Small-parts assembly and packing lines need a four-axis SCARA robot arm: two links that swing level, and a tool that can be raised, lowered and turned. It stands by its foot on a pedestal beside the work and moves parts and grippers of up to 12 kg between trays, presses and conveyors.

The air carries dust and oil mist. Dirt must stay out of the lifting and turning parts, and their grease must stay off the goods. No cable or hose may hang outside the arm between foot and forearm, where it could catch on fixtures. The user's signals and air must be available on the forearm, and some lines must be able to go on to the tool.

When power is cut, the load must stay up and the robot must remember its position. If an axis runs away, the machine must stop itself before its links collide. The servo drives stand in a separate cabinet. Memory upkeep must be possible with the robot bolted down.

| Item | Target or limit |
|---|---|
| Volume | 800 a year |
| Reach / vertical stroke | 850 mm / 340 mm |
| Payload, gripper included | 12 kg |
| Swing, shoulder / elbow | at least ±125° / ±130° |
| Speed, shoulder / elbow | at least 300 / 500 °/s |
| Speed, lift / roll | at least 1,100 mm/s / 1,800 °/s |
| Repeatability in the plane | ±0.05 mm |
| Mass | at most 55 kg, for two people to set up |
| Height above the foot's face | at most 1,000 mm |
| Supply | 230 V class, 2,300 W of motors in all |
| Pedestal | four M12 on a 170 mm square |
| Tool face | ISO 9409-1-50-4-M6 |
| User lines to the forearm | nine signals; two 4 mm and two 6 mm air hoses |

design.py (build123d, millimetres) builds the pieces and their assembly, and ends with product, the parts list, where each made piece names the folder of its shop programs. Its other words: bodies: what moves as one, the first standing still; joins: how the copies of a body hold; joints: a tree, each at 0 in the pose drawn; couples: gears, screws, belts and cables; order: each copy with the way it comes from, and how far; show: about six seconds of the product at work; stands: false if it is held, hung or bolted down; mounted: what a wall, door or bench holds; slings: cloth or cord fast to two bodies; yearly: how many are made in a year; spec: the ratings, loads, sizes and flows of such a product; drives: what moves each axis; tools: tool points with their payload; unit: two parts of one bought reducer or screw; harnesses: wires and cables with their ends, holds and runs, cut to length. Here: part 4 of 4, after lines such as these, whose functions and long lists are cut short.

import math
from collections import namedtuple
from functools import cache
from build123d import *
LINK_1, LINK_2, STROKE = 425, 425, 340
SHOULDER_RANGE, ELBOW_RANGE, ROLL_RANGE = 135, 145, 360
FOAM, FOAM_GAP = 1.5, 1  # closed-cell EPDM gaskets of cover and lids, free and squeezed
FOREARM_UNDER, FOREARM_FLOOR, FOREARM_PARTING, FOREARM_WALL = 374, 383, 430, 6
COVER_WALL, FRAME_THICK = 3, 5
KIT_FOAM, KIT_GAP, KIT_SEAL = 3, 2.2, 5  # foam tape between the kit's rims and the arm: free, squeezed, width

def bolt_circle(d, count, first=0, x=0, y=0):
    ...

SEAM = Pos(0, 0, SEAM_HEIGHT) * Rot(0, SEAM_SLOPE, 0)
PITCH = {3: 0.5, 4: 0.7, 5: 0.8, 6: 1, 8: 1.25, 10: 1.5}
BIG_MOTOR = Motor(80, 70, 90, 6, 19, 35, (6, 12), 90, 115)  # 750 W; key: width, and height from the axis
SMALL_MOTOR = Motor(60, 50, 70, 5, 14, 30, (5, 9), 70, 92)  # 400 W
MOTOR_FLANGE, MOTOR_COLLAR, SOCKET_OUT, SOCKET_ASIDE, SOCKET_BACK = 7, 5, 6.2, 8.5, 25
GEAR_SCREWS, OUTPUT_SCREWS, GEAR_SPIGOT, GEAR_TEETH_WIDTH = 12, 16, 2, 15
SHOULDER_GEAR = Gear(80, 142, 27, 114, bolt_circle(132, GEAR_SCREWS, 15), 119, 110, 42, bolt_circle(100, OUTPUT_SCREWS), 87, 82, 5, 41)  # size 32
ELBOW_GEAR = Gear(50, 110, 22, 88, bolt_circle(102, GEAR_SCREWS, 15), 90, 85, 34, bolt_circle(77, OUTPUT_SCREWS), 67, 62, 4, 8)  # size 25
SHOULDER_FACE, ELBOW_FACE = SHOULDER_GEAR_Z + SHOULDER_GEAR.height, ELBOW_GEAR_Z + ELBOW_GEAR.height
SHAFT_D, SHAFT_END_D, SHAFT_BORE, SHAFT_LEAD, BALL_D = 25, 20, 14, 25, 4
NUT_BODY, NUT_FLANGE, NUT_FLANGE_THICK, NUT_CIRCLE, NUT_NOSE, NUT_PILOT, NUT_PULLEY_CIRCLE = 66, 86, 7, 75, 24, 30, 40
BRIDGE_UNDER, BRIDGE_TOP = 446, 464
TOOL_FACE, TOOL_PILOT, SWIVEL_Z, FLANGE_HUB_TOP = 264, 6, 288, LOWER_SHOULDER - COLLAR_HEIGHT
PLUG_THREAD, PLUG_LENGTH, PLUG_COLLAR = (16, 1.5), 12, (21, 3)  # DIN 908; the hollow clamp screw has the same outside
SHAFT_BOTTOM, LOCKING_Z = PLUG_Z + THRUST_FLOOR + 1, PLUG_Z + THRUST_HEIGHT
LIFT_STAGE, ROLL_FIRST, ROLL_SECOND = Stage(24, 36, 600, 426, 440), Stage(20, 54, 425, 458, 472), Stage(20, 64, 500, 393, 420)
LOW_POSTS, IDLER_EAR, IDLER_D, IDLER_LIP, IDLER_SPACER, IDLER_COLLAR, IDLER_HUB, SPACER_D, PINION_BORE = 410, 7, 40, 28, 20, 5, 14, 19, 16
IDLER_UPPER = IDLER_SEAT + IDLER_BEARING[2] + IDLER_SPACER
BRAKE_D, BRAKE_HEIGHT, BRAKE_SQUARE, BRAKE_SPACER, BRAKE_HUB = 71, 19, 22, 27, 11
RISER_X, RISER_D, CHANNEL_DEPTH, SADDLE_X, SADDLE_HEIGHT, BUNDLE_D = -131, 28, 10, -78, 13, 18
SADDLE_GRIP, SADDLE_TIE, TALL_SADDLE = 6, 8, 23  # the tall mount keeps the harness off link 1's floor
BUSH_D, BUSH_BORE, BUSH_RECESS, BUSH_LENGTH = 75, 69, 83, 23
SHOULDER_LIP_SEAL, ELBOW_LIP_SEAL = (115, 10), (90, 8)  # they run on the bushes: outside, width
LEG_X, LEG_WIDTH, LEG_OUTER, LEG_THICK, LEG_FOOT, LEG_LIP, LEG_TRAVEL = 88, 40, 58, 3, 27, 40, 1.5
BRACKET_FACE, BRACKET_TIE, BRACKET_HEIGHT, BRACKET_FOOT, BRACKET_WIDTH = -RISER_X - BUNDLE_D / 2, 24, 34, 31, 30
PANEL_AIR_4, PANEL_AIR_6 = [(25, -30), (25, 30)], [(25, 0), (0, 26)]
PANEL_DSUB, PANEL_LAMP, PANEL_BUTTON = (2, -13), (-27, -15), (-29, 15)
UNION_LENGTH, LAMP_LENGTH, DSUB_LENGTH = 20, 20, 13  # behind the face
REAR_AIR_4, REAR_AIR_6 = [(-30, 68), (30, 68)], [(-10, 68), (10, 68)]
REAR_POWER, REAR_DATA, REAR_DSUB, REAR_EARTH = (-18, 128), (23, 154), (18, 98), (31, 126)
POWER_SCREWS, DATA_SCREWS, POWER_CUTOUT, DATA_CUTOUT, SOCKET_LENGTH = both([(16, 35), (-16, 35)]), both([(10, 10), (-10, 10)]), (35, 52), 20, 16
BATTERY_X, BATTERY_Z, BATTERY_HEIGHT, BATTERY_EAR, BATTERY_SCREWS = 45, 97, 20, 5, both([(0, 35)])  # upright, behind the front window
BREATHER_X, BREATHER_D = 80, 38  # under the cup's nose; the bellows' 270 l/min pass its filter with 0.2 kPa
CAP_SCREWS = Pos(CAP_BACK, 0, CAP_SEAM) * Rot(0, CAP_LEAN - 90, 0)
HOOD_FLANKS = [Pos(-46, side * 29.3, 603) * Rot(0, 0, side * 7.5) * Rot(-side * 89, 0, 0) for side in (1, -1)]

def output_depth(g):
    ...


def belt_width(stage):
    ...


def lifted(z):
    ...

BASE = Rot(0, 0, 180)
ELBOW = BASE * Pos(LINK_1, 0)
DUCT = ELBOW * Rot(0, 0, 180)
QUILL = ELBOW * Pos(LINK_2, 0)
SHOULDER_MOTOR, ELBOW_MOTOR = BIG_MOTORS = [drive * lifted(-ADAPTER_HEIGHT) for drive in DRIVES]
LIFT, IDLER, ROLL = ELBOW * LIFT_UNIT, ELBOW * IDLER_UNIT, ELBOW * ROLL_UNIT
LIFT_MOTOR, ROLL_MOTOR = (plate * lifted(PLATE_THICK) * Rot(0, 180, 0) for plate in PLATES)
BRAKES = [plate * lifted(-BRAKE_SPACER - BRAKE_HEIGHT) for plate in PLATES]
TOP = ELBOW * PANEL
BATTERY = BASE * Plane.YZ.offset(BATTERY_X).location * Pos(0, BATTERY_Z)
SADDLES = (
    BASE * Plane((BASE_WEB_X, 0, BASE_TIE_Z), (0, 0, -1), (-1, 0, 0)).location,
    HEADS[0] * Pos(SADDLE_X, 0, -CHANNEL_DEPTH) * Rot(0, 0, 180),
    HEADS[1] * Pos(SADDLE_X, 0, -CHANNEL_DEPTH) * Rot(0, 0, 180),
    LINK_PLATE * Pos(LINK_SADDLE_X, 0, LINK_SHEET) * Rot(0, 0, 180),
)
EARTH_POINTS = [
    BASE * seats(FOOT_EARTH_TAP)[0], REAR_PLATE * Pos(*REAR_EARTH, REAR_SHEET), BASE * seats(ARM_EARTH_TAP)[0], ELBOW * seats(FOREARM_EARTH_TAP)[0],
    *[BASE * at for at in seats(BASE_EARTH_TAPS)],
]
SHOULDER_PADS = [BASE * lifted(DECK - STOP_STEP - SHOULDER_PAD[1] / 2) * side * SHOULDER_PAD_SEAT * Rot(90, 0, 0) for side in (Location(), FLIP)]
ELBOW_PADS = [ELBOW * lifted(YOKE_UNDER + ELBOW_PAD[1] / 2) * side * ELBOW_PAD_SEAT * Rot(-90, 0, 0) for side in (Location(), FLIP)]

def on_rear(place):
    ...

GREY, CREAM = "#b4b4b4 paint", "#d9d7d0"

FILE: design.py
MADE = [
    (["Base", "Column", "Inner link", "Outer link", "Elbow duct", "Duct lid"], "aluminium A356", GREY),  # base and links are treated to T6 before they are milled: their gear seats, threads and stops need its yield of 165 MPa
    (["Front plate", "Rear plate", "Link plate"], "steel DC01", GREY),
    (["Bottom plate", "Panel leg", "Board leg", "Cable bracket", "Battery stand", "Bellows ring", "End washer", "Pulley rim"], "steel DC01", "zinc steel"),
    (["Motor plate"], "mild steel S235", "zinc steel"),
    (["Arm cover", "Cover frame"], "ABS", "#b4b4b4 plastic"),
    (["Hood", "Hood cap", "Cup"], "ABS", f"{CREAM} plastic"),
    (["Grease hatch"], "aluminium 5052-H32", f"{CREAM} paint"),
    (["Lid gasket", "Cover gasket", "Panel gasket"], "foam", "#a8a8a8 plastic"),
    (["Kit gasket", "Cap gasket"], "foam", "#7c9ade plastic"),
    (["Shaft buffer", "Front gasket", "Rear gasket", "Bottom gasket", "Link gasket", "Hatch gasket"], "rubber NBR", "black rubber"),
    (["Deck wiper"], "rubber NBR", "#a8a8a8 plastic"),
    (["Shoulder pad"], "PA6", "#a8a8a8 plastic"),
    (["Elbow pad"], "TPU", "#a8a8a8 plastic"),
    (["Stop block"], "steel C45", GREY),
    (["Stop yoke"], "aluminium 7075-T6", GREY),
    (["Shoulder adapter", "Elbow adapter", "Nut bridge", "Idler housing", "Swivel ring", "Cable bush", "Pulley ring"], "aluminium 6061-T6", "aluminium"),
    (["Lift motor pulley", "Roll motor pulley", "Lift nut pulley", "Roll nut pulley", "Idler pulley", "Idler pinion", "Tool flange"], "aluminium 7075-T6", "aluminium"),
    (["Panel"], "aluminium 6061-T6", "#26282a paint"),
    (["Idler shaft", "Stop collar", "Idler spacer", "Idler collar", "Thrust ring", "Clamp screw"], "steel C45", "blackened steel"),
    (["Encoder board", "Brake board"], "FR4", "green plastic"),
]
# Screws in metal are set with thread lock, but for the earth screws, which take 1.5 N m on their lock washers; those that pass through ABS, which it would crack, have a nylon patch.
# The gears' screws take 6 N m (M5) and 3 N m (M4). The column's foot, the duct's flange, the stop block, the service plug and the shoulder adapter's seat are bedded in liquid flange sealant.
STANDARD = {
    "ISO4762 M8x40": {"Yoke screw": 4, "Stop block screw": 1},
    "ISO4762 M6x20": {"Column screw": 4},
    "ISO4762 M6x16": {"Big motor screw": 8},
    "ISO4762 M5x50": {"Shoulder gear screw": GEAR_SCREWS, "Shoulder output screw": OUTPUT_SCREWS},
    "ISO4762 M5x20": {"Duct screw": 4, "Bridge screw": 4, "Adapter screw": 4, "Idler screw": 3},
    "ISO4762 M5x16": {"Lower flange screw": 6, "Upper flange screw": 6, "Motor plate screw": 6},
    "ISO4762 M5x12": {"End screw": 3, "Small motor screw": 8},
    "ISO4762 M4x50": {"Brake screw": 6},
    "ISO4762 M4x45": {"Cover screw": 10, "Cup screw": 4},
    "ISO4762 M4x30": {"Elbow gear screw": GEAR_SCREWS},
    "ISO4762 M4x20": {"Lift pulley screw": 6},
    "ISO4762 M4x16": {"Elbow output screw": OUTPUT_SCREWS, "Roll pulley screw": 6},
    "ISO4762 M4x12": {"Collar screw": 2, "Rear screw": 6},
    "ISO4762 M4x10": {"Leg screw": 4, "Tie mount screw": 4, "Bracket screw": 2, "Earth screw": len(EARTH_POINTS)},
    "ISO4762 M4x8": {"Power socket screw": 4},
    "ISO4762 M4x6": {"Side screw": 1},
    "ISO7380 M3x8": {"Front screw": 10, "Board screw": 8, "Battery screw": 2, "Rim screw": 4},
    "ISO7380 M3x6": {"Data socket screw": 4},
    "ISO7380 M3x5": {"Stand screw": 2},
    "ISO10642 M3x10": {"Lid screw": 12, "Bottom screw": 6, "Link plate screw": 4},
    "ISO10642 M3x8": {"Panel screw": 4},
    "ISO4026 M3x10": {"Tension screw": 3},
    "ISO4026 M3x5": {"Pulley set screw": 2},
    "TAPPING 2.9x9.5": {"Hood screw": 5, "Hood cap screw": 2},
    "TAPPING 2.2x9.5": {"Hatch screw": 4},
    "ISO4035 M12x1": {"Lamp nut": 1},
    "ISO4035 M10x1": {"Button nut": 1},
    "ISO7089 M6": {"Column washer": 4},
    "ISO7089 M5": {"Shoulder washer": OUTPUT_SCREWS, "Idler washer": 3},
    "ISO7089 M4": {"Elbow washer": OUTPUT_SCREWS, "Earth washer": 1, "Side washer": 1},
    "ISO2338 10x30": {"Yoke dowel": 2},
    "ISO2338 6x16": {"Column dowel": 2},
    "ISO2338 5x16": {"Bridge dowel": 2, "Duct dowel": 2},
    "STANDOFF M3x10": {"Standoff": 8},
    "ORING 119x1.5": {"Large O ring": 1},
    "ORING 90x1.5": {"Elbow O ring": 2},
    "ORING 87x1.5": {"Shoulder O ring": 1},
    "ORING 73x1.5": {"O ring": 2},
    "ORING 67x1.5": {"Small O ring": 1},
    "BEARING 6002": {"Idler bearing inner": 2, "Idler bearing outer": 2},
}
COUNTS = {name: count for names in STANDARD.values() for name, count in names.items()} | {"Cover insert": 10, "Brake spacer": 6, "Cup sleeve": 4}
COUNTS |= dict.fromkeys(["Small blanking plug", "Oil plug", "Idler collar", "Key", "Stop collar", "Shoulder pad", "Elbow pad", "Shaft buffer", "Motor plate"], 2)


def some(name, first, last):
    return [f"{name}-{k}" for k in range(first, last + 1)]


def every(*names):
    return [copy for name in names for copy in some(name, 1, COUNTS.get(name, 1))]


def thread(d, pitch, z0, z1, places=((0, 0),), male=False):
    return [{"male": male, "d": d, "pitch": pitch, "from": [*p, z0], "to": [*p, z1]} for p in places]


def bought(name, grams, material="steel", finish="steel", **more):
    return {"bought": name, "grams": grams, "material": material, "finish": finish, **more}


def motor_pieces(axis, m, rating, grams):
    name = f"AC servo motor 230 V {rating}, 6000 rpm, with shaft seal and multi-turn absolute encoder ({axis.lower()})"
    return {f"{axis} motor": bought(name, grams[0], "aluminium", "black paint"), f"{axis} rotor": bought(name, grams[1], threads=thread(5, 0.8, m.reach, m.reach - 13))}


def gear_pieces(axis, g, size, grams):
    name = f"strain wave reducer, SHG high-torque hat type, size {size}, {g.ratio}:1, with sealed crossed roller output bearing"
    taps = thread(g.screw, PITCH[g.screw], g.height, g.height - output_depth(g), g.out_places)
    return {f"{axis} circular spline": bought(name, grams[0], threads=taps), f"{axis} flexspline": bought(name, grams[1]), f"{axis} wave generator": bought(name, grams[2])}


SCREW_SPLINE = "ball screw spline, 25 mm, lead 25, with two rotary nuts"
BRAKE = "spring-applied brake 24 V 7 W, 1.3 N m"
THIN_BEARING = "ball bearing 6806-2RS 30x42x7"
NUT_TAPS = thread(4, 0.7, NUT_NOSE, NUT_NOSE - 10, bolt_circle(NUT_PULLEY_CIRCLE, 6))
UNITS = {
    **motor_pieces("Shoulder", BIG_MOTOR, "750 W, 2.39 N m", (1950, 750)),
    **motor_pieces("Elbow", BIG_MOTOR, "750 W, 2.39 N m", (1950, 750)),
    **motor_pieces("Lift", SMALL_MOTOR, "400 W, 1.27 N m", (900, 350)),
    **motor_pieces("Roll", SMALL_MOTOR, "400 W, 1.27 N m", (900, 350)),
    **gear_pieces("Shoulder", SHOULDER_GEAR, 32, (1000, 1440, 500)),
    **gear_pieces("Elbow", ELBOW_GEAR, 25, (430, 620, 260)),
    "Spline shaft": bought(SCREW_SPLINE, 1410, threads=thread(*PLUG_THREAD, SHAFT_BOTTOM, SHAFT_BOTTOM + PLUG_LENGTH)),
    "Spline nut": bought(SCREW_SPLINE, 700, threads=NUT_TAPS),
    "Ball nut": bought(SCREW_SPLINE, 580, threads=NUT_TAPS),
    "Spline nut bearing": bought(SCREW_SPLINE, 320),
    "Ball nut bearing": bought(SCREW_SPLINE, 320),
    "Lift brake": bought(BRAKE, 340),
    "Roll brake": bought(BRAKE, 340),
    "Brake disc": bought(BRAKE, 40),
    **{name: bought(f"toothed belt HTD {stage.length}-5M-{belt_width(stage)}", round(stage.length * belt_width(stage) / 240), "rubber", "black rubber") for name, stage in (("Lift belt", LIFT_STAGE), ("First roll belt", ROLL_FIRST), ("Second roll belt", ROLL_SECOND))},
    "Swivel bearing inner": bought(THIN_BEARING, 10),
    "Swivel bearing outer": bought(THIN_BEARING, 16),
    "Swivel circlip": bought("circlip DIN 471 30x1.5", 3, "spring steel", "blackened steel", flexible=True),
    "Shaft circlip": bought("circlip DIN 471 20x1.2", 1.1, "spring steel", "blackened steel", flexible=True),
    **{f"{axis} lip seal": bought(f"radial shaft seal DIN 3760 A {BUSH_D}x{outside}x{width}, NBR", grams, "rubber NBR", "black rubber") for axis, (outside, width), grams in (("Shoulder", SHOULDER_LIP_SEAL, 75), ("Elbow", ELBOW_LIP_SEAL, 25))},
    "Locking element": bought("taper locking element 20x25x6.3, a slit pair of clamping rings, 40 N m", 9),
    "Service plug": bought("screw plug DIN 908 M16x1.5", 22, finish="zinc steel", threads=thread(*PLUG_THREAD, 0, -PLUG_LENGTH, male=True)),
    "Breather": bought(f"snap-in vent with filter mesh, for a {BREATHER_D} mm hole", 3, "PA6", f"{CREAM} plastic"),
    "Line grommet": bought(f"push-in membrane grommet for three 4 mm lines, for a {SHAFT_BORE} mm hole", 1.5, "rubber NBR", "#a8a8a8 plastic"),
    "Earth lock washer": bought("toothed lock washer DIN 6798 A 4.3", 0.14, "spring steel", "zinc steel"),
    **dict.fromkeys(["Hood seal", "Cup seal"], bought(f"self-adhesive closed-cell EPDM foam tape {KIT_SEAL}x{KIT_FOAM}, cut from the roll", 1, "foam", "#a8a8a8 plastic")),
    "Oil plug": bought("push-in rubber plug for a 3 mm hole", 0.1, "rubber NBR", "#a8a8a8 plastic"),
    "Cup sleeve": bought("spacer sleeve 6x4.3x34", 4, finish="zinc steel"),
    "Cover insert": bought("flanged heat-set insert M4x6", 0.7, "brass", "brass", threads=thread(4, 0.7, 0, FOAM_GAP + FRAME_THICK)),
    "User socket screw": bought("D-sub jack screw, M3x5 stud", 1, "brass", "chrome", threads=thread(3, 0.5, 0, -5, male=True)),
    "Idler circlip": bought("circlip DIN 472 32x1.2", 2, "spring steel", "blackened steel", flexible=True),
    "Key": bought("parallel key DIN 6885 A 5x5x12", 2),
    "Brake spacer": bought("spacer sleeve 8x4.3x27", 7, finish="zinc steel"),
    "Bellows": bought("hexagonal folded bellows, polyurethane-coated fabric with a stiffening frame in each fold and a moulded cuff, 55 to 400 mm", 110, "fabric", "#36393a plastic"),
    "Tie mount": bought("screw-on cable tie mount for M4", 3, "PA6", "white plastic"),
    "Tall tie mount": bought("screw-on stand-off cable tie mount for M4", 5, "PA6", "white plastic"),
    **{f"{size} air union": bought(f"push-in bulkhead union for {hose} mm hose, M{hose + 6}x1", 4 * hose, "brass", finish, threads=thread(hose + 6, 1, 0, -UNION_LENGTH, male=True)) for size, hose, finish in (("Small", 4, "#cfcfcf plastic"), ("Large", 6, "#b9bfe0 plastic"))},
    **{f"{size} blanking plug": bought(f"blanking plug for {hose} mm push-in fitting", 1, "PA6", "#e0e0e0 plastic") for size, hose in (("Small", 4), ("Large", 6))},
    "Lamp": bought("LED dome indicator 24 V 20 mA, M12x1, with leads", 14, "PC", "#ececec plastic", threads=thread(12, 1, 0, -LAMP_LENGTH, male=True)),
    "Brake release button": bought("push button switch, normally open, 24 V 1 A, M10x1", 8, "PA6", "#b9bfe0 plastic", threads=thread(10, 1, 0, -LAMP_LENGTH, male=True)),
    "User socket": bought("D-sub 9 panel socket, solder cups", 9),
    "Power socket": bought("heavy-duty bulkhead socket size 6B, 24 poles and earth, 250 V 10 A", 180, "aluminium", "grey paint"),
    "Data socket": bought("M23 flange socket, 12 poles", 45, "brass", "chrome"),
    "Encoder battery": bought("encoder backup battery, one lithium ER17505 cell in a holder, 3.6 V, with leads", 38, "PP", "black plastic"),
}

# ---------------------------------------------------------------- order of assembly
ABOVE, BELOW = [0, 0, 1], [0, 0, -1]


def spot(frame, *point):
    return [round(v, 3) for v in (frame * Pos(*point)).position]


def way(frame, *direction):
    return [round(v, 6) for v in (frame * Pos(*direction)).position - frame.position]


FRONT, REAR, SEAM_UP, SEAM_DOWN, PANEL_UP = way(BASE, 1, 0, 0), way(BASE, -1, 0, 0), way(ELBOW * SEAM, 0, 0, 1), way(ELBOW * SEAM, 0, 0, -1), way(TOP, 0, 0, 1)


def put(side, travel, *steps):
    """Steps that follow each other from one side; a step is one copy or a list."""
    return [{"put": [step] if isinstance(step, str) else step, "from": side, "travel": travel} for step in steps]


def group(name, first, *steps):
    return [{"group": name, "steps": [{"put": [first] if isinstance(first, str) else first}, *sum(steps, [])]}]


def idler_bearing(k):
    return [f"Idler bearing inner-{k}", f"Idler bearing outer-{k}"]


def slid(frame, by, up, step):
    """With its belt slack by so much along that frame, it comes from that height and is then slid into place."""
    return [{"put": [step], "path": [way(frame, by, 0, 0), [0, 0, up]]}]


def motor_drive(k, axis, frame, belt, slack):
    return group(f"{axis.lower()} drive", f"Motor plate-{k}",
                 put(ABOVE, 110, every(f"{axis} motor", f"{axis} rotor"), some("Small motor screw", 4 * k - 3, 4 * k)),
                 put(BELOW, 60, f"@{axis.lower()} pulley"),
                 put(way(frame, -1, 0, 0), 60, f"Pulley set screw-{k}", f"Tension screw-{k}"),
                 slid(frame, -slack, -40, belt),
                 put(BELOW, 60, some("Brake spacer", 3 * k - 2, 3 * k), [f"{axis} brake-1", f"Brake disc-{k}"], some("Brake screw", 3 * k - 2, 3 * k)))


def earth_screws(side, travel, first, last):
    return put(side, travel, some("Earth lock washer", first, last), some("Earth screw", first, last))


ORDER = [
    [{"put": ["Base-1"]}],
    put(ABOVE, 20, every("Column dowel")),
    put(REAR, 120, "Tie mount-1", "Tie mount screw-1", "Earth washer-1"),
    earth_screws(REAR, 120, 1, 1),
    put(way(BASE, 0, 1, 0), 30, "Side washer-1", "Side screw-1"),
    group("shoulder drive", "Shoulder adapter-1",
          put(BELOW, 130, "O ring-1", every("Shoulder motor", "Shoulder rotor"), some("Big motor screw", 1, 4)),
          put(ABOVE, 70, "Large O ring-1", every("Shoulder circular spline", "Shoulder flexspline"), "Shoulder wave generator-1", "End washer-1", "End screw-1")),
    group("stop", "Stop block-1", *(put(way(at, 0, 0, 1), 15, f"Shoulder pad-{k}") for k, at in enumerate(SHOULDER_PADS, 1))),
    put(ABOVE, 220, "@shoulder drive", every("Shoulder gear screw"), "Shoulder O ring-1", "@stop", "Stop block screw-1"),
    group("inner link", "Inner link-1", put(BELOW, 50, "Deck wiper-1"), put(ABOVE, 180, "Service plug-1")),
    put(ABOVE, 180, "@inner link", every("Shoulder washer"), every("Shoulder output screw"), "Shoulder lip seal-1"),
    put(ABOVE, 60, "Elbow O ring-1", every("Elbow circular spline", "Elbow flexspline"), every("Elbow gear screw"), "Small O ring-1"),
    group("yoke", "Stop yoke-1", *(put(way(at, 0, 0, 1), 15, f"Elbow pad-{k}") for k, at in enumerate(ELBOW_PADS, 1))),
    group("outer link", "Outer link-1",
          put(ABOVE, 140, every("Bridge dowel")),
          put(BELOW, 60, every("Spline nut bearing", "Spline nut"), every("Lower flange screw"), every("Yoke dowel"), "@yoke", every("Yoke screw"))),  # the spline nut's cage keeps its balls
    put(ABOVE, 100, "@outer link", every("Elbow washer"), every("Elbow output screw"), "Elbow O ring-2", "Elbow adapter-1", every("Adapter screw")),
    group("elbow motor", every("Elbow motor", "Elbow rotor"), put(BELOW, 50, "Elbow wave generator-1", "End washer-2", "End screw-2")),
    put(ABOVE, 140, "O ring-2", "@elbow motor", some("Big motor screw", 5, 8)),
    group("duct", "Elbow duct-1", put(BELOW, 50, "Cable bush-2", "Tie mount-3", "Tie mount screw-3"), put(ABOVE, 20, every("Duct dowel"))),
    put(BELOW, 100, "Elbow lip seal-1", "@duct"),
    group("roll wheel", "Roll nut pulley-1", put(BELOW, 20, "Pulley rim-1", every("Rim screw"))),
    put(ABOVE, 120, every("Duct screw"), "@roll wheel", every("Roll pulley screw"), "Second roll belt-1"),
    group("pinion", "Idler shaft-1", put(way(IDLER, 1, 0, 0), 20, "Key-1"), put(ABOVE, 100, "Idler pinion-1", "Idler collar-1")),
    group("idler", "Idler housing-1",
          put(ABOVE, 50, idler_bearing(1), "Idler spacer-1", idler_bearing(2), "Idler circlip-1"),
          put(BELOW, 70, "@pinion"),
          put(ABOVE, 40, "Idler collar-2"),
          put(way(IDLER, 1, 0, 0), 20, "Key-2"),
          put(way(IDLER, -1, 0, 0), 20, "Tension screw-3")),
    slid(IDLER, 12, 120, "@idler"),
    put(ABOVE, 120, every("Idler washer"), every("Idler screw")),
    *(group(f"{axis.lower()} pulley", f"{axis} motor pulley-1", put(ABOVE, 20, f"Pulley ring-{k}")) for k, axis in enumerate(("Lift", "Roll"), 1)),
    motor_drive(1, "Lift", LIFT, "Lift belt-1", 80),
    motor_drive(2, "Roll", ROLL, "First roll belt-1", 25),
    group("lift", ["Spline shaft-1", "Ball nut-1", "Ball nut bearing-1"],  # the ball nut never leaves the shaft
          put(BELOW, 200, "Nut bridge-1"),
          put(ABOVE, 60, every("Upper flange screw"), "Shaft buffer-2", "Stop collar-2", "Shaft circlip-1", "Line grommet-2"),
          put(BELOW, 200, "@lift drive", "Lift nut pulley-1", every("Lift pulley screw"))),
    put(ABOVE, 240, "@lift", every("Bridge screw"), some("Motor plate screw", 1, 3)),
    put(ABOVE, 150, "Idler pulley-1", "End washer-3", "End screw-3", "@roll drive", some("Motor plate screw", 4, 6)),
    put(BELOW, 70, "Shaft buffer-1", "Stop collar-1"),
    put(way(QUILL, 0, 1, 0), 30, every("Collar screw")),
    group("column", "Column-1", put(ABOVE, 50, "Cable bush-1", "Tie mount-2", "Tie mount screw-2")),
    put(ABOVE, 200, "@column"),
    put(REAR, 30, every("Column washer"), every("Column screw")),
    group("bottom plate", "Bottom plate-1",
          put(BELOW, 20, some("Standoff", 1, 4)),
          put(ABOVE, 30, "Bottom gasket-1", "Encoder board-1", some("Board screw", 1, 4), "Battery stand-1", every("Stand screw"))),
    group("link plate", "Link plate-1", put(ABOVE, 30, "Link gasket-1", "Tall tie mount-1", "Tie mount screw-4")),
    group("board leg", "Board leg-1",
          put(way(ELBOW, 0, -1, 0), 20, some("Standoff", 5, 8)),
          put(way(ELBOW, 0, 1, 0), 30, "Brake board-1", some("Board screw", 5, 8))),
    put(ABOVE, 170, "Cable bracket-1", every("Bracket screw")),  # the arm's harness is laid before its earth screws go in
    earth_screws(ABOVE, 170, 4, 4),
    earth_screws(BELOW, 70, 3, 3),
    put(ABOVE, 170, "@board leg", "Panel leg-1", every("Leg screw")),
    group("panel", "Panel-1",
          put(PANEL_UP, 40, some("Small air union", 1, 2), some("Large air union", 1, 2), every("Small blanking plug", "Large blanking plug"), every("Lamp", "Brake release button", "User socket"), some("User socket screw", 1, 2)),
          put(way(TOP, 0, 0, -1), 20, every("Lamp nut", "Button nut"))),
    put(PANEL_UP, 50, "@panel", every("Panel screw"), "Panel gasket-1"),
    group("rear plate", "Rear plate-1",
          put(REAR, 40, some("Small air union", 3, 4), some("Large air union", 3, 4), ["Power socket-1", "Data socket-1", "User socket-2"], every("Power socket screw", "Data socket screw") + some("User socket screw", 3, 4)),
          put(FRONT, 30, "Rear gasket-1"),
          earth_screws(FRONT, 30, 2, 2)),
    earth_screws(REAR, 120, 5, 8),  # with all four lugs, while the rear plate lies aside on its tails
    put(BELOW, 40, "@link plate", every("Link plate screw")),  # the harness is tied to it first, at the open hand hole
    put(REAR, 40, "@rear plate", every("Rear screw")),
    put(BELOW, 40, "@bottom plate", every("Bottom screw")),
    put(FRONT, 60, "Encoder battery-1", every("Battery screw"), "Front gasket-1", "Front plate-1", every("Front screw")),
    group("upper lid", "Duct lid-1", put(BELOW, 10, "Lid gasket-1")),
    put(ABOVE, 50, "@upper lid", some("Lid screw", 1, 6)),
    group("lower lid", "Duct lid-2", put(ABOVE, 10, "Lid gasket-2")),
    put(BELOW, 50, "@lower lid", some("Lid screw", 7, 12)),
    group("hood", "Hood-1", put(BELOW, 20, "Hood seal-1"), *(put(way(QUILL * flank, 0, 0, 1), 15, f"Oil plug-{k}") for k, flank in enumerate(HOOD_FLANKS, 1))),
    group("cover", "Cover frame-1",
          put(SEAM_DOWN, 30, every("Cover insert")),
          put(SEAM_UP, 30, "Arm cover-1"),
          put(ABOVE, 100, "@hood"),
          put(BELOW, 100, every("Hood screw")),
          put(REAR, 30, "Hatch gasket-1", "Grease hatch-1", every("Hatch screw"), "Line grommet-1")),
    put(ABOVE, 430, "Cover gasket-1", "@cover"),
    put(SEAM_DOWN, 50, every("Cover screw")),
    put(ABOVE, 200, "Cap gasket-1", "Hood cap-1"),
    put(way(QUILL * CAP_SCREWS, 0, 0, 1), 20, every("Hood cap screw")),
    group("cup", "Cup-1", put(ABOVE, 40, "Cup seal-1", "Kit gasket-1", every("Cup sleeve")), put(BELOW, 20, "Breather-1")),
    put(BELOW, 180, "@cup", "Bellows-1", "Bellows ring-1", every("Cup screw")),
    group("swivel", "Swivel ring-1", put(ABOVE, 20, every("Swivel bearing inner", "Swivel bearing outer")), put(BELOW, 30, "Tool flange-1"), put(ABOVE, 20, "Swivel circlip-1")),
    put(BELOW, 50, "@swivel", "Locking element-1", "Thrust ring-1", "Clamp screw-1"),
]


# ---------------------------------------------------------------- wiring
# The controller stands in a cabinet of its own. It holds the four servo drives, and its stop circuit cuts them and the brake output.
#   230 V, three phases and earth a motor, from the drives through the power socket: shoulder and elbow 4.1 A, lift and roll 2.5 A.
#     The drives cut the current to the joints' peak ratings (shoulder 8.5 A, elbow 6 A, lift 2.3 A, roll 4 A), and the path planner slows moves that would ask more.
#   24 V 0.7 A through the power socket to the brake board: the lift and roll brakes (brake output or release button) and the lamp (lamp output).
#   5 V 0.5 A through the data socket to the encoder board: four absolute encoders, each with an RS-485 pair of its own.
#     Their screens run through pin 6 to the board, which joins them to the base and to the data socket.
#   3.6 V from the battery through the encoder board: the encoders' turn counters.
#   Earth from the power socket's leading contact to the base, and from there by a strap each to rear plate, link 1 and link 2; every lug has a screw of its own.
#   Nine screened user lines and four air hoses run straight from the rear plate to the panel. From there three 4 mm lines of the tool's own go through the hatch and down the shaft.
# The arm's harness is finished on the bench and ends in plugs throughout; the sockets carry short tails of their own.
# Over the two joints it hangs free in a loose, greased PTFE braid, in which each wire, cable and hose twists by itself.
# Hoses and tails are long enough for the rear plate to stand 100 mm off.
MOTORS = {"shoulder": (SHOULDER_MOTOR, BIG_MOTOR, "AWG20", 4.1), "elbow": (ELBOW_MOTOR, BIG_MOTOR, "AWG20", 4.1), "lift": (LIFT_MOTOR, SMALL_MOTOR, "AWG22", 2.5), "roll": (ROLL_MOTOR, SMALL_MOTOR, "AWG22", 2.5)}
COLOURS = ["white", "brown", "green", "yellow", "grey", "pink", "blue", "red", "black", "violet"]  # DIN 47100; each two are twisted together
DATA_COLOURS = [COLOURS[0], *COLOURS[2:], COLOURS[1]]  # the supply on the first pair, and each encoder channel on a pair of its own
SIGNALS = [("+24V", "red", 0.6), ("GND", "blue", 0.65), ("BRAKE", "orange", 0.6), ("LAMP", "violet", 0.02)]
HOSES = [(f"{size} air union", k, hose, top, rear) for size, hose, tops, rears in (("Small", 4, PANEL_AIR_4, REAR_AIR_4), ("Large", 6, PANEL_AIR_6, REAR_AIR_6)) for k, (top, rear) in enumerate(zip(tops, rears), 1)]
PAIRS = {
    "drives": ("Mini-Fit 2x6", BASE * Pos(-86, -22, 82), "base"),
    "supply": ("Mini-Fit 2x3", BASE * Pos(-66, -26, 88), "base"),
    "user in": ("Micro-Fit 2x5", BASE * Pos(-72, 26, 88), "base"),
    "user out": ("Micro-Fit 2x5", ELBOW * Pos(78, -13, 545), "link 2"),
    "battery": ("JST SM 2", BASE * Pos(66, 24, 80), "base"),
}
POWER_BACK = on_rear(REAR_POWER) * lifted(-SOCKET_LENGTH)


def end(on, by, frame, out=(0, 0, -1), **more):
    return {"on": on, "by": by, "at": spot(frame, 0, 0, 0), "out": way(frame, *out), "row": way(frame, 0, 1, 0), **more}


def power_pins(*numbers):
    """Crimp contacts at the back of the power socket, four to a row."""
    places = {str(n): Vector(6 * ((n - 1) % 4) - 9, 15 - 6 * ((n - 1) // 4)) for n in numbers}
    return end("Power socket-1", "ferrule", POWER_BACK * Pos(sum(places.values(), Vector()) / len(places)), pins={n: spot(POWER_BACK, *p) for n, p in places.items()})


def earth(k, out):
    """The lug under an earth screw; its wire leaves that way."""
    at = EARTH_POINTS[k - 1]
    return {"on": f"Earth screw-{k}", "by": "ring M4", "at": spot(at, 0, 0, 0), "out": out, "row": way(at, 0, 0, 1)}


def motor_plug(axis, kind):
    (frame, m, *_), (plug, side) = MOTORS[axis], {"power": ("Mini-Fit 2x2", 1), "encoder": ("Micro-Fit 2x3", -1)}[kind]
    return {f"{axis} {kind}": end(f"{axis.title()} motor-1", plug, frame * Pos(m.side / 2 + SOCKET_OUT, side * SOCKET_ASIDE, SOCKET_BACK - m.body), keyed="marked with its axis")}


def board_plug(axis):
    return {f"{axis} port": {"board": "Encoder board-1", "ref": f"J{list(MOTORS).index(axis) + 1}", "keyed": "marked with its axis"}}


def inline(name, side, mate):
    """One half of a plug pair that stands upright; the wires leave the upper half at side 1, the lower at -1."""
    plug, frame, body = PAIRS[name]
    return {name: {"by": plug, "at": spot(frame, 0, 0, 0), "out": [0, 0, side], "row": way(frame, 0, 1, 0), "body": body, "mates": f"{mate}.{name}"}}


def phases(axis):
    """Net, size and colour, and amps of a motor's four wires."""
    *_, size, amps = MOTORS[axis]
    cores = [(f"{axis} U", "red", amps), (f"{axis} V", "white", amps), (f"{axis} W", "black", amps), ("PE", "green-yellow", 0)]
    return [(net, f"{size} PTFE flex 600 V {colour}", load) for net, colour, load in cores]


def screened(kind, d, a, b, cores, colours=COLOURS):
    """A cable with its cores (net, amps) on pins 1, 2 and so on, and its screen on the next."""
    pins = [*((net, colour, amps) for (net, amps), colour in zip(cores, colours)), ("SHIELD", "screen", 0)]
    return {"kind": kind, "d": d, "from": a, "to": b, "cores": [[net, str(pin), str(pin), *rest] for pin, (net, *rest) in enumerate(pins, 1)]}


def encoder_cable(axis):
    k = list(MOTORS).index(axis) + 1
    return screened("6x0.08 screened twisted-pair robot cable", 4, f"{axis} port", f"{axis} encoder", [("+5V", 0.13), ("GND", 0.13), (f"D{k}+", 0.02), (f"D{k}-", 0.02), ("VBAT", 0.02)])


def user_cable(a, b):
    return screened("10x0.08 screened robot cable", 4.4, a, b, [(f"USER{pin}", 0.3) for pin in range(1, 10)])


def user_tail(name, after, k, frame, pair, run):
    """Soldered to a D-sub on the bench; the screen goes to its shell."""
    ends = {"socket": end(f"User socket-{k}", "solder", frame * lifted(-DSUB_LENGTH), pitch=1.4), **inline(pair, -1 if k == 2 else 1, "Arm")}
    return {"name": name, "after": after, "ends": ends, "runs": [["socket", *run, pair]], "cables": [user_cable("socket", pair)]}


def brake_leads(axis, at, ref, run, **holds):
    ends = {"coil": end(f"{axis} brake-1", "lead", at * Pos(BRAKE_D / 2, 0, 5), (1, 0, 0)), "board": {"board": "Brake board-1", "ref": ref, "keyed": "either fits, as the coils are in parallel"}}
    return leads(f"{axis} brake", "Leg screw-1", ends, run, ("COIL", 1, 1, "AWG24 yellow", 0.3), ("GND", 2, 2, "AWG24 black", 0.3), **holds)


def leads(name, after, ends, run, *wires, **holds):
    """A twisted set of wires from the first end to the second: net, pin, pin, size and colour, amps."""
    a, b = ends
    return {"name": name, "after": after, "ends": ends, "holds": holds, "runs": [{"via": [a, *run, b], "cover": "twisted"}], "wires": [[net, f"{a}.{p}", f"{b}.{q}", *rest] for net, p, q, *rest in wires]}


def tied(mount, frame, height):
    return {"tie": mount, "at": spot(frame, SADDLE_TIE, 0, height + BUNDLE_D / 2), "along": way(frame, 1, 0, 0)}


def route(frame, *points):
    return [spot(frame, *p) for p in points]


OUTER_AXES = list(MOTORS)[1:]
OUTER_PHASES = [(axis, pin, *wire) for axis in OUTER_AXES for pin, wire in enumerate(phases(axis), 1)]
SUPPLY = [(net, f"AWG24 PTFE flex 600 V {colour}", amps) for net, colour, amps in SIGNALS]
BATTERY_WIRES = ("BAT+", 1, 1, "AWG26 red", 0.01), ("GND", 2, 2, "AWG26 black", 0.01)
HARNESSES = [
    {
        "name": "Arm",
        "after": "Bracket screw-1",
        "ends": {
            **inline("drives", 1, "Power"), **inline("supply", 1, "Power"), **inline("user in", 1, "Rear user"), **inline("user out", -1, "Panel user"),
            "star 1": earth(7, BELOW),
            "star 2": earth(8, BELOW),
            "link 1 earth": earth(3, FRONT),
            "link 2 earth": earth(4, way(ELBOW, 0, 1, 0)),
            "brake board": {"board": "Brake board-1", "ref": "J1"},
            **{name: plug for axis in OUTER_AXES for name, plug in (motor_plug(axis, "power") | motor_plug(axis, "encoder") | board_plug(axis)).items()},
            **{f"air in {n}": end(f"{union}-{k + 2}", "fitting", on_rear(rear) * lifted(-UNION_LENGTH)) for n, (union, k, _, _, rear) in enumerate(HOSES, 1)},
            **{f"air out {n}": end(f"{union}-{k}", "fitting", TOP * Pos(*top, -UNION_LENGTH)) for n, (union, k, _, top, _) in enumerate(HOSES, 1)},
        },
        "holds": {
            **{name: tied(f"Tie mount-{k}", at, SADDLE_HEIGHT) for k, (name, at) in enumerate(zip(("base", "column", "duct"), SADDLES), 1)},
            "link": tied("Tall tie mount-1", SADDLES[3], TALL_SADDLE),
            "bracket": {"tie": "Cable bracket-1", "at": spot(ELBOW, -RISER_X, 0, LOW_POSTS + BRACKET_TIE), "along": ABOVE},
        },
        "runs": [
            {"via": ["base", 298, *route(BASE, (-116, 0, 205), (-129, 0, 262), (RISER_X, 0, 360), (-118, 0, 397)), "column"], "cover": "braid"},
            {"via": ["column", 362, *route(BASE, (-35, 0, 414), (-6, 0, 378), (14, 0, 335), (60, 0, 316), (120, 0, 320), (190, 0, 329)), "link"], "cover": "braid"},
            {"via": ["link", 288, *route(DUCT, (50, 0, 336), (0, 0, 300), (-38, 0, 266)), "duct"], "cover": "braid"},
            {"via": ["duct", 196, *route(DUCT, (-118, 0, 283), (RISER_X, 0, 320)), "bracket"], "cover": "braid"},
            *[[name, length, "base"] for name, length in (("drives", 70), ("supply", 80), ("user in", 74), ("star 1", 50), ("star 2", 55))],
            *[[f"air in {n}", length, "base"] for n, length in enumerate((190, 180, 185, 185), 1)],
            *[[f"{axis} port", 185, "base"] for axis in OUTER_AXES],
            *[["bracket", length, f"air out {n}"] for n, length in enumerate((216, 216, 214, 224), 1)],
            *[["bracket", length, f"{axis} power"] for axis, length in zip(OUTER_AXES, (165, 125, 165))],
            *[["bracket", length, f"{axis} encoder"] for axis, length in zip(OUTER_AXES, (182, 160, 215))],
            ["bracket", 125, "user out"],
            ["link", 70, "link 1 earth"],
            ["bracket", 120, spot(ELBOW, 90, 25, 450), "link 2 earth"],
            ["bracket", 140, spot(ELBOW, 112, -20, 490), "brake board"],
        ],
        "wires": [
            *[[net, f"drives.{n}", f"{axis} power.{pin}", *rest] for n, (axis, pin, net, *rest) in enumerate(OUTER_PHASES, 1)],
            *[[net, f"supply.{pin}", f"brake board.{pin}", *rest] for pin, (net, *rest) in enumerate(SUPPLY, 1)],
            *[["PE", f"star {k}.1", f"link {k} earth.1", "AWG18 PTFE flex green-yellow"] for k in (1, 2)],
        ],
        "cables": [
            *map(encoder_cable, OUTER_AXES),
            user_cable("user in", "user out"),
            *[{"kind": "PU hose 6x4" if hose == 6 else "PU hose 4x2.5", "d": hose, "from": f"air in {n}", "to": f"air out {n}"} for n, (_, _, hose, _, _) in enumerate(HOSES, 1)],
        ],
    },
    {
        "name": "Power",
        "after": "Rear gasket-1",
        "ends": {"power": power_pins(*range(1, 21), 24), "earth": earth(5, BELOW), **inline("drives", -1, "Arm"), **inline("supply", -1, "Arm"), **motor_plug("shoulder", "power")},
        "runs": [["power", 150, "drives"], ["power", 150, "supply"], ["power", 190, "earth"], {"via": ["power", 290, "shoulder power"], "cover": "twisted"}],
        "wires": [
            *[[net, f"power.{pin}", f"shoulder power.{pin}", *rest] for pin, (net, *rest) in enumerate(phases("shoulder"), 1)],
            *[[net, f"power.{4 + n}", f"drives.{n}", *rest] for n, (_, _, net, *rest) in enumerate(OUTER_PHASES, 1)],
            *[[net, f"power.{16 + pin}", f"supply.{pin}", *rest] for pin, (net, *rest) in enumerate(SUPPLY, 1)],
            ["PE", "power.24", "earth.1", "1.5 mm2 green-yellow"],
        ],
    },
    {
        "name": "Shoulder encoder",
        "after": "Panel screw-1",
        "ends": board_plug("shoulder") | motor_plug("shoulder", "encoder"),
        "runs": [["shoulder port", 140, "shoulder encoder"]],
        "cables": [encoder_cable("shoulder")],
    },
    {
        "name": "Earth strap",
        "after": "Rear gasket-1",
        "ends": {"plate": earth(2, way(BASE, 0, -1, 0)), "base": earth(6, BELOW)},
        "runs": [["plate", 200, "base"]],
        "wires": [["PE", "base.1", "plate.1", "1.5 mm2 green-yellow"]],
    },
    {
        "name": "Data",
        "after": "Earth screw-2",
        "ends": {"socket": end("Data socket-1", "solder", on_rear(REAR_DATA) * lifted(-SOCKET_LENGTH), pitch=1.5), "board": {"board": "Encoder board-1", "ref": "J5"}},
        "runs": [["socket", 250, "board"]],
        "cables": [screened("12x0.14 screened twisted-pair cable", 6, "socket", "board", [("VIN", 0.5), *((f"D{k}{pole}", 0.02) for k in (1, 2, 3, 4) for pole in "-+"), ("GND", 0.5)], DATA_COLOURS)],
    },

    user_tail("Panel user", "User socket screw-1", 1, TOP * Pos(*PANEL_DSUB), "user out", [58]),
    user_tail("Rear user", "Earth screw-2", 2, on_rear(REAR_DSUB), "user in", [170]),
    leads("Battery", "Battery screw-1", {"cell": end("Encoder battery-1", "lead", BATTERY * Pos(11, 22, BATTERY_HEIGHT / 2), (1, 0, 0)), **inline("battery", 1, "Battery tail")}, [45], *BATTERY_WIRES),
    leads("Battery tail", "Stand screw-1", {**inline("battery", -1, "Battery"), "board": {"board": "Encoder board-1", "ref": "J6"}}, [120], *BATTERY_WIRES),
    brake_leads("Lift", BRAKES[0] * Rot(0, 0, 150), "J2", [125, "leg", 95], leg={"tie": "Board leg-1", "at": spot(ELBOW, LEG_X + 16, LEG_THICK + 1.5 - LEG_OUTER, 480), "along": ABOVE}),
    brake_leads("Roll", BRAKES[1] * Rot(0, 0, 250), "J5", [145]),
    leads("Button", "Panel screw-1", {"switch": end("Brake release button-1", "solder", TOP * Pos(*PANEL_BUTTON, -LAMP_LENGTH), pitch=4), "board": {"board": "Brake board-1", "ref": "J3"}}, [115],
          ("FUSED", 1, 1, "AWG24 red", 0.6), ("BUTTON", 2, 2, "AWG24 orange", 0.6)),
    leads("Lamp", "Panel screw-1", {"lamp": end("Lamp-1", "lead", TOP * Pos(*PANEL_LAMP, -LAMP_LENGTH)), "board": {"board": "Brake board-1", "ref": "J4"}}, [90],
          ("LAMP", 1, 3, "AWG26 violet", 0.02), ("GND", 2, 1, "AWG26 black", 0.02)),
]


def hinge(name, on, moves, frame, z, reach=None):
    return {"name": name, "type": "hinge", "on": on, "moves": moves, "at": spot(frame, 0, 0, z), "axis": ABOVE, **({"range": [-reach, reach]} if reach else {})}


product = {
    "name": "Four-axis SCARA robot arm, 850 mm reach, with protective kit",
    "yearly": 800,
    "pieces": {
        **{name: {"folder": name.lower().replace(" ", "_"), "material": material, "finish": finish} for names, material, finish in MADE for name in names},
        **{name: {"bought": standard, **({"finish": "zinc steel"} if "screw" in name else {})} for standard, names in STANDARD.items() for name in names},
        **UNITS,
    },
    "bodies": {
        "base": ["Base-1"],
        "shoulder rotor": every("Shoulder rotor", "Shoulder wave generator") + ["End washer-1", "End screw-1"],
        "link 1": [
            *every("Inner link", "Shoulder circular spline", "Shoulder O ring", "Shoulder washer", "Shoulder output screw", "Elbow flexspline", "Elbow gear screw"),
            *every("Shoulder lip seal", "Elbow lip seal", "Link plate", "Link gasket", "Link plate screw", "Tall tie mount", "Deck wiper", "Service plug"), "Elbow O ring-1", "Tie mount screw-4", "Earth lock washer-3", "Earth screw-3",
        ],
        "link 2": [
            *every("Outer link", "Elbow duct", "Duct screw", "Elbow adapter", "Elbow motor", "Elbow circular spline", "Elbow output screw", "Spline nut bearing", "Lower flange screw", "Nut bridge", "Bridge dowel", "Bridge screw"),
            *every("Ball nut bearing", "Upper flange screw", "Motor plate", "Motor plate screw", "Small motor screw", "Tension screw", "Lift motor", "Roll motor", "Lift belt", "First roll belt", "Second roll belt"),
            *every("Lift brake", "Brake spacer", "Brake screw", "Idler housing", "Idler screw", "Idler bearing outer", "Idler circlip", "Arm cover", "Cover frame", "Cover gasket", "Cover insert", "Cover screw"),
            *every("Hood", "Hood screw", "Grease hatch", "Hatch screw", "Cup", "Kit gasket", "Bellows", "Bellows ring", "Cup screw", "Panel leg", "Board leg", "Leg screw", "Panel", "Panel screw"),
            *every("Small blanking plug", "Large blanking plug", "Lamp", "Brake release button", "User socket", "Brake board", "Cable bracket", "Bracket screw", "Panel gasket", "Lamp nut", "Button nut"),
            *every("Elbow washer", "Small O ring", "Adapter screw", "Duct dowel", "Stop yoke", "Yoke dowel", "Yoke screw", "Elbow pad", "Roll brake", "Idler washer"),
            *every("Hood seal", "Oil plug", "Hatch gasket", "Breather", "Cup seal", "Cup sleeve", "Cap gasket", "Hood cap", "Hood cap screw"),
            *some("Lid screw", 7, 12), *some("Big motor screw", 5, 8), *some("Small air union", 1, 2), *some("Large air union", 1, 2), *some("User socket screw", 1, 2), *some("Standoff", 5, 8), *some("Board screw", 5, 8),
            "Lid gasket-2", "Duct lid-2", "Cable bush-2", "Tie mount-3", "Tie mount screw-3", "Earth lock washer-4", "Earth screw-4", "Line grommet-1", "O ring-2", "Elbow O ring-2",
        ],
        "elbow rotor": every("Elbow rotor", "Elbow wave generator") + ["End washer-2", "End screw-2"],
        "spline nut": every("Spline nut", "Roll nut pulley", "Roll pulley screw", "Pulley rim", "Rim screw"),
        "shaft": every("Spline shaft", "Stop collar", "Collar screw", "Shaft buffer", "Shaft circlip", "Tool flange", "Locking element", "Thrust ring", "Clamp screw", "Swivel bearing inner", "Swivel circlip") + ["Line grommet-2"],
        "swivel": every("Swivel ring", "Swivel bearing outer"),
        "ball nut": every("Ball nut", "Lift nut pulley", "Lift pulley screw"),
        "lift rotor": every("Lift rotor", "Lift motor pulley") + ["Pulley ring-1", "Pulley set screw-1", "Brake disc-1"],
        "idler": every("Idler shaft", "Idler bearing inner", "Idler spacer", "Idler collar", "Key", "Idler pinion", "Idler pulley") + ["End washer-3", "End screw-3"],
        "roll rotor": every("Roll rotor", "Roll motor pulley") + ["Pulley ring-2", "Pulley set screw-2", "Brake disc-2"],
    },
    "joins": [
        ["Cable bush-1", "Column-1", "press"],
        ["Cable bush-2", "Elbow duct-1", "press"],
        *[[seal, "Inner link-1", "press"] for seal in every("Shoulder lip seal", "Elbow lip seal")],
        *[[pad, "Stop block-1", "glue"] for pad in every("Shoulder pad")],
        *[[pad, "Stop yoke-1", "glue"] for pad in every("Elbow pad")],
        *[[dowel, "Outer link-1", "press"] for dowel in every("Bridge dowel", "Yoke dowel")],
        *[[dowel, "Elbow duct-1", "press"] for dowel in every("Duct dowel")],
        *[[dowel, "Base-1", "press"] for dowel in every("Column dowel")],
        ["Deck wiper-1", "Inner link-1", "glue"],
        ["Pulley ring-1", "Lift motor pulley-1", "press"],
        ["Pulley ring-2", "Roll motor pulley-1", "press"],
        ["Locking element-1", "Spline shaft-1", "clamp"],
        ["Locking element-1", "Tool flange-1", "press"],  # its taper presses the outer ring into the bore
        *[[f"Stop collar-{k}", "Spline shaft-1", "clamp"] for k in (1, 2)],
        *[[f"Shaft buffer-{k}", f"Stop collar-{k}", "glue"] for k in (1, 2)],
        *[[ring, "Idler shaft-1", "press"] for ring in every("Idler bearing inner")],
        ["Swivel bearing outer-1", "Swivel ring-1", "press"],
        *[[insert, "Cover frame-1", "press"] for insert in every("Cover insert")],  # melted in, and held by knurls that are not drawn
        *[[plug, plug.replace("blanking plug", "air union"), "press"] for plug in every("Small blanking plug", "Large blanking plug")],  # gripped by the unions' collets
        ["Arm cover-1", "Cover frame-1", "glue"],
        *[[seal, "Cup-1", "glue"] for seal in every("Kit gasket", "Cup seal")],
        ["Hood seal-1", "Hood-1", "glue"],
        *[[plug, "Hood-1", "press"] for plug in every("Oil plug")],
        ["Line grommet-1", "Grease hatch-1", "press"],
        ["Line grommet-2", "Spline shaft-1", "press"],
        ["Breather-1", "Cup-1", "snap"],
        ["Panel gasket-1", "Panel-1", "glue"],
        *[[f"Lid gasket-{k}", f"Duct lid-{k}", "glue"] for k in (1, 2)],
        *[[standoff, "Bottom plate-1", "press"] for standoff in some("Standoff", 1, 4)],
        *[[standoff, "Board leg-1", "press"] for standoff in some("Standoff", 5, 8)],
    ],
    # The ranges are the controller's. The padded stops meet 0.5 degrees (shoulder, elbow) and 1 mm (lift) further on; roll has none.
    # The lift ends 76 mm below the foot, so its whole stroke needs a pedestal.
    "joints": [
        hinge("shoulder", "base", "link 1", BASE, SHOULDER_FACE, SHOULDER_RANGE),
        hinge("elbow", "link 1", "link 2", ELBOW, ELBOW_FACE, ELBOW_RANGE),
        hinge("roll", "link 2", "spline nut", QUILL, FOREARM_UNDER, ROLL_RANGE),
        {"name": "lift", "type": "slide", "on": "spline nut", "moves": "shaft", "at": spot(QUILL, 0, 0, FOREARM_UNDER), "axis": ABOVE, "range": [-STROKE, 0]},
        hinge("shoulder rotor", "base", "shoulder rotor", SHOULDER_MOTOR, 0),
        hinge("elbow rotor", "link 2", "elbow rotor", ELBOW_MOTOR, 0),
        hinge("ball nut", "link 2", "ball nut", QUILL, BRIDGE_TOP),
        hinge("lift rotor", "link 2", "lift rotor", LIFT_MOTOR, 0),
        hinge("idler", "link 2", "idler", IDLER, IDLER_UPPER),
        hinge("roll rotor", "link 2", "roll rotor", ROLL_MOTOR, 0),
        hinge("swivel", "shaft", "swivel", QUILL, SWIVEL_Z),
    ],
    "couples": [
        {"follows": "shoulder rotor", "drive": "shoulder", "ratio": SHOULDER_GEAR.ratio + 1, "between": ["Shoulder wave generator-1", "Shoulder circular spline-1"], "unit": True},
        {"follows": "elbow rotor", "drive": "elbow", "ratio": ELBOW_GEAR.ratio, "between": ["Elbow wave generator-1", "Elbow flexspline-1"], "unit": True},
        {"follows": "ball nut", "drive": "lift", "ratio": -360 / SHAFT_LEAD, "between": ["Ball nut-1", "Spline shaft-1"], "unit": True},  # to keep the height, the lift motor also turns it one to one with roll
        {"follows": "lift rotor", "drive": "ball nut", "between": ["Lift motor pulley-1", "Lift nut pulley-1"], "belt": "Lift belt-1"},
        {"follows": "idler", "drive": "roll", "between": ["Idler pinion-1", "Roll nut pulley-1"], "belt": "Second roll belt-1"},
        {"follows": "roll rotor", "drive": "idler", "between": ["Roll motor pulley-1", "Idler pulley-1"], "belt": "First roll belt-1"},
    ],
    "drives": [
        {"joint": "shoulder", "by": ["Shoulder motor-1", "Shoulder rotor-1"], "rated": 150, "peak": 300, "speed": 360},
        {"joint": "elbow", "by": ["Elbow motor-1", "Elbow rotor-1"], "rated": 51, "peak": 127, "speed": 560},
        {"joint": "lift", "by": ["Lift motor-1", "Lift rotor-1"], "rated": 300, "peak": 400, "speed": 1300, "brake": True, "with": "roll"},
        {"joint": "roll", "by": ["Roll motor-1", "Roll rotor-1"], "rated": 10, "peak": 15, "speed": 2000, "brake": True},
    ],
    "tools": [{"on": "Tool flange-1", "at": spot(QUILL, 0, 0, TOOL_FACE), "payload_kg": 12}],
    "slings": [["Bellows-1", "link 2", "swivel"]],
    "harnesses": HARNESSES,
    "order": sum(ORDER, []),
    "show": [
        {"move": {"shoulder": -55, "elbow": -70, "roll": 125, "swivel": -125}, "seconds": 1},
        {"move": {"lift": -240}, "seconds": 0.6},
        {"move": {"lift": -20}, "seconds": 0.6},
        {"move": {"shoulder": 60, "elbow": 85, "roll": -235, "swivel": 235}, "seconds": 1.6},
        {"move": {"lift": -240}, "seconds": 0.6},
        {"move": {"lift": 0}, "seconds": 0.6},
        {"move": {"shoulder": 0, "elbow": 0, "roll": 0, "swivel": 0}, "seconds": 1},
    ],
    "stands": False,
    "mounted": ["Base-1"],
    "spec": {"grams": 50000, "volts": 230, "watts": 2300, "mates": [["Tool flange-1", "PCD 50"], ["Base-1", "holes 170"]]},
}
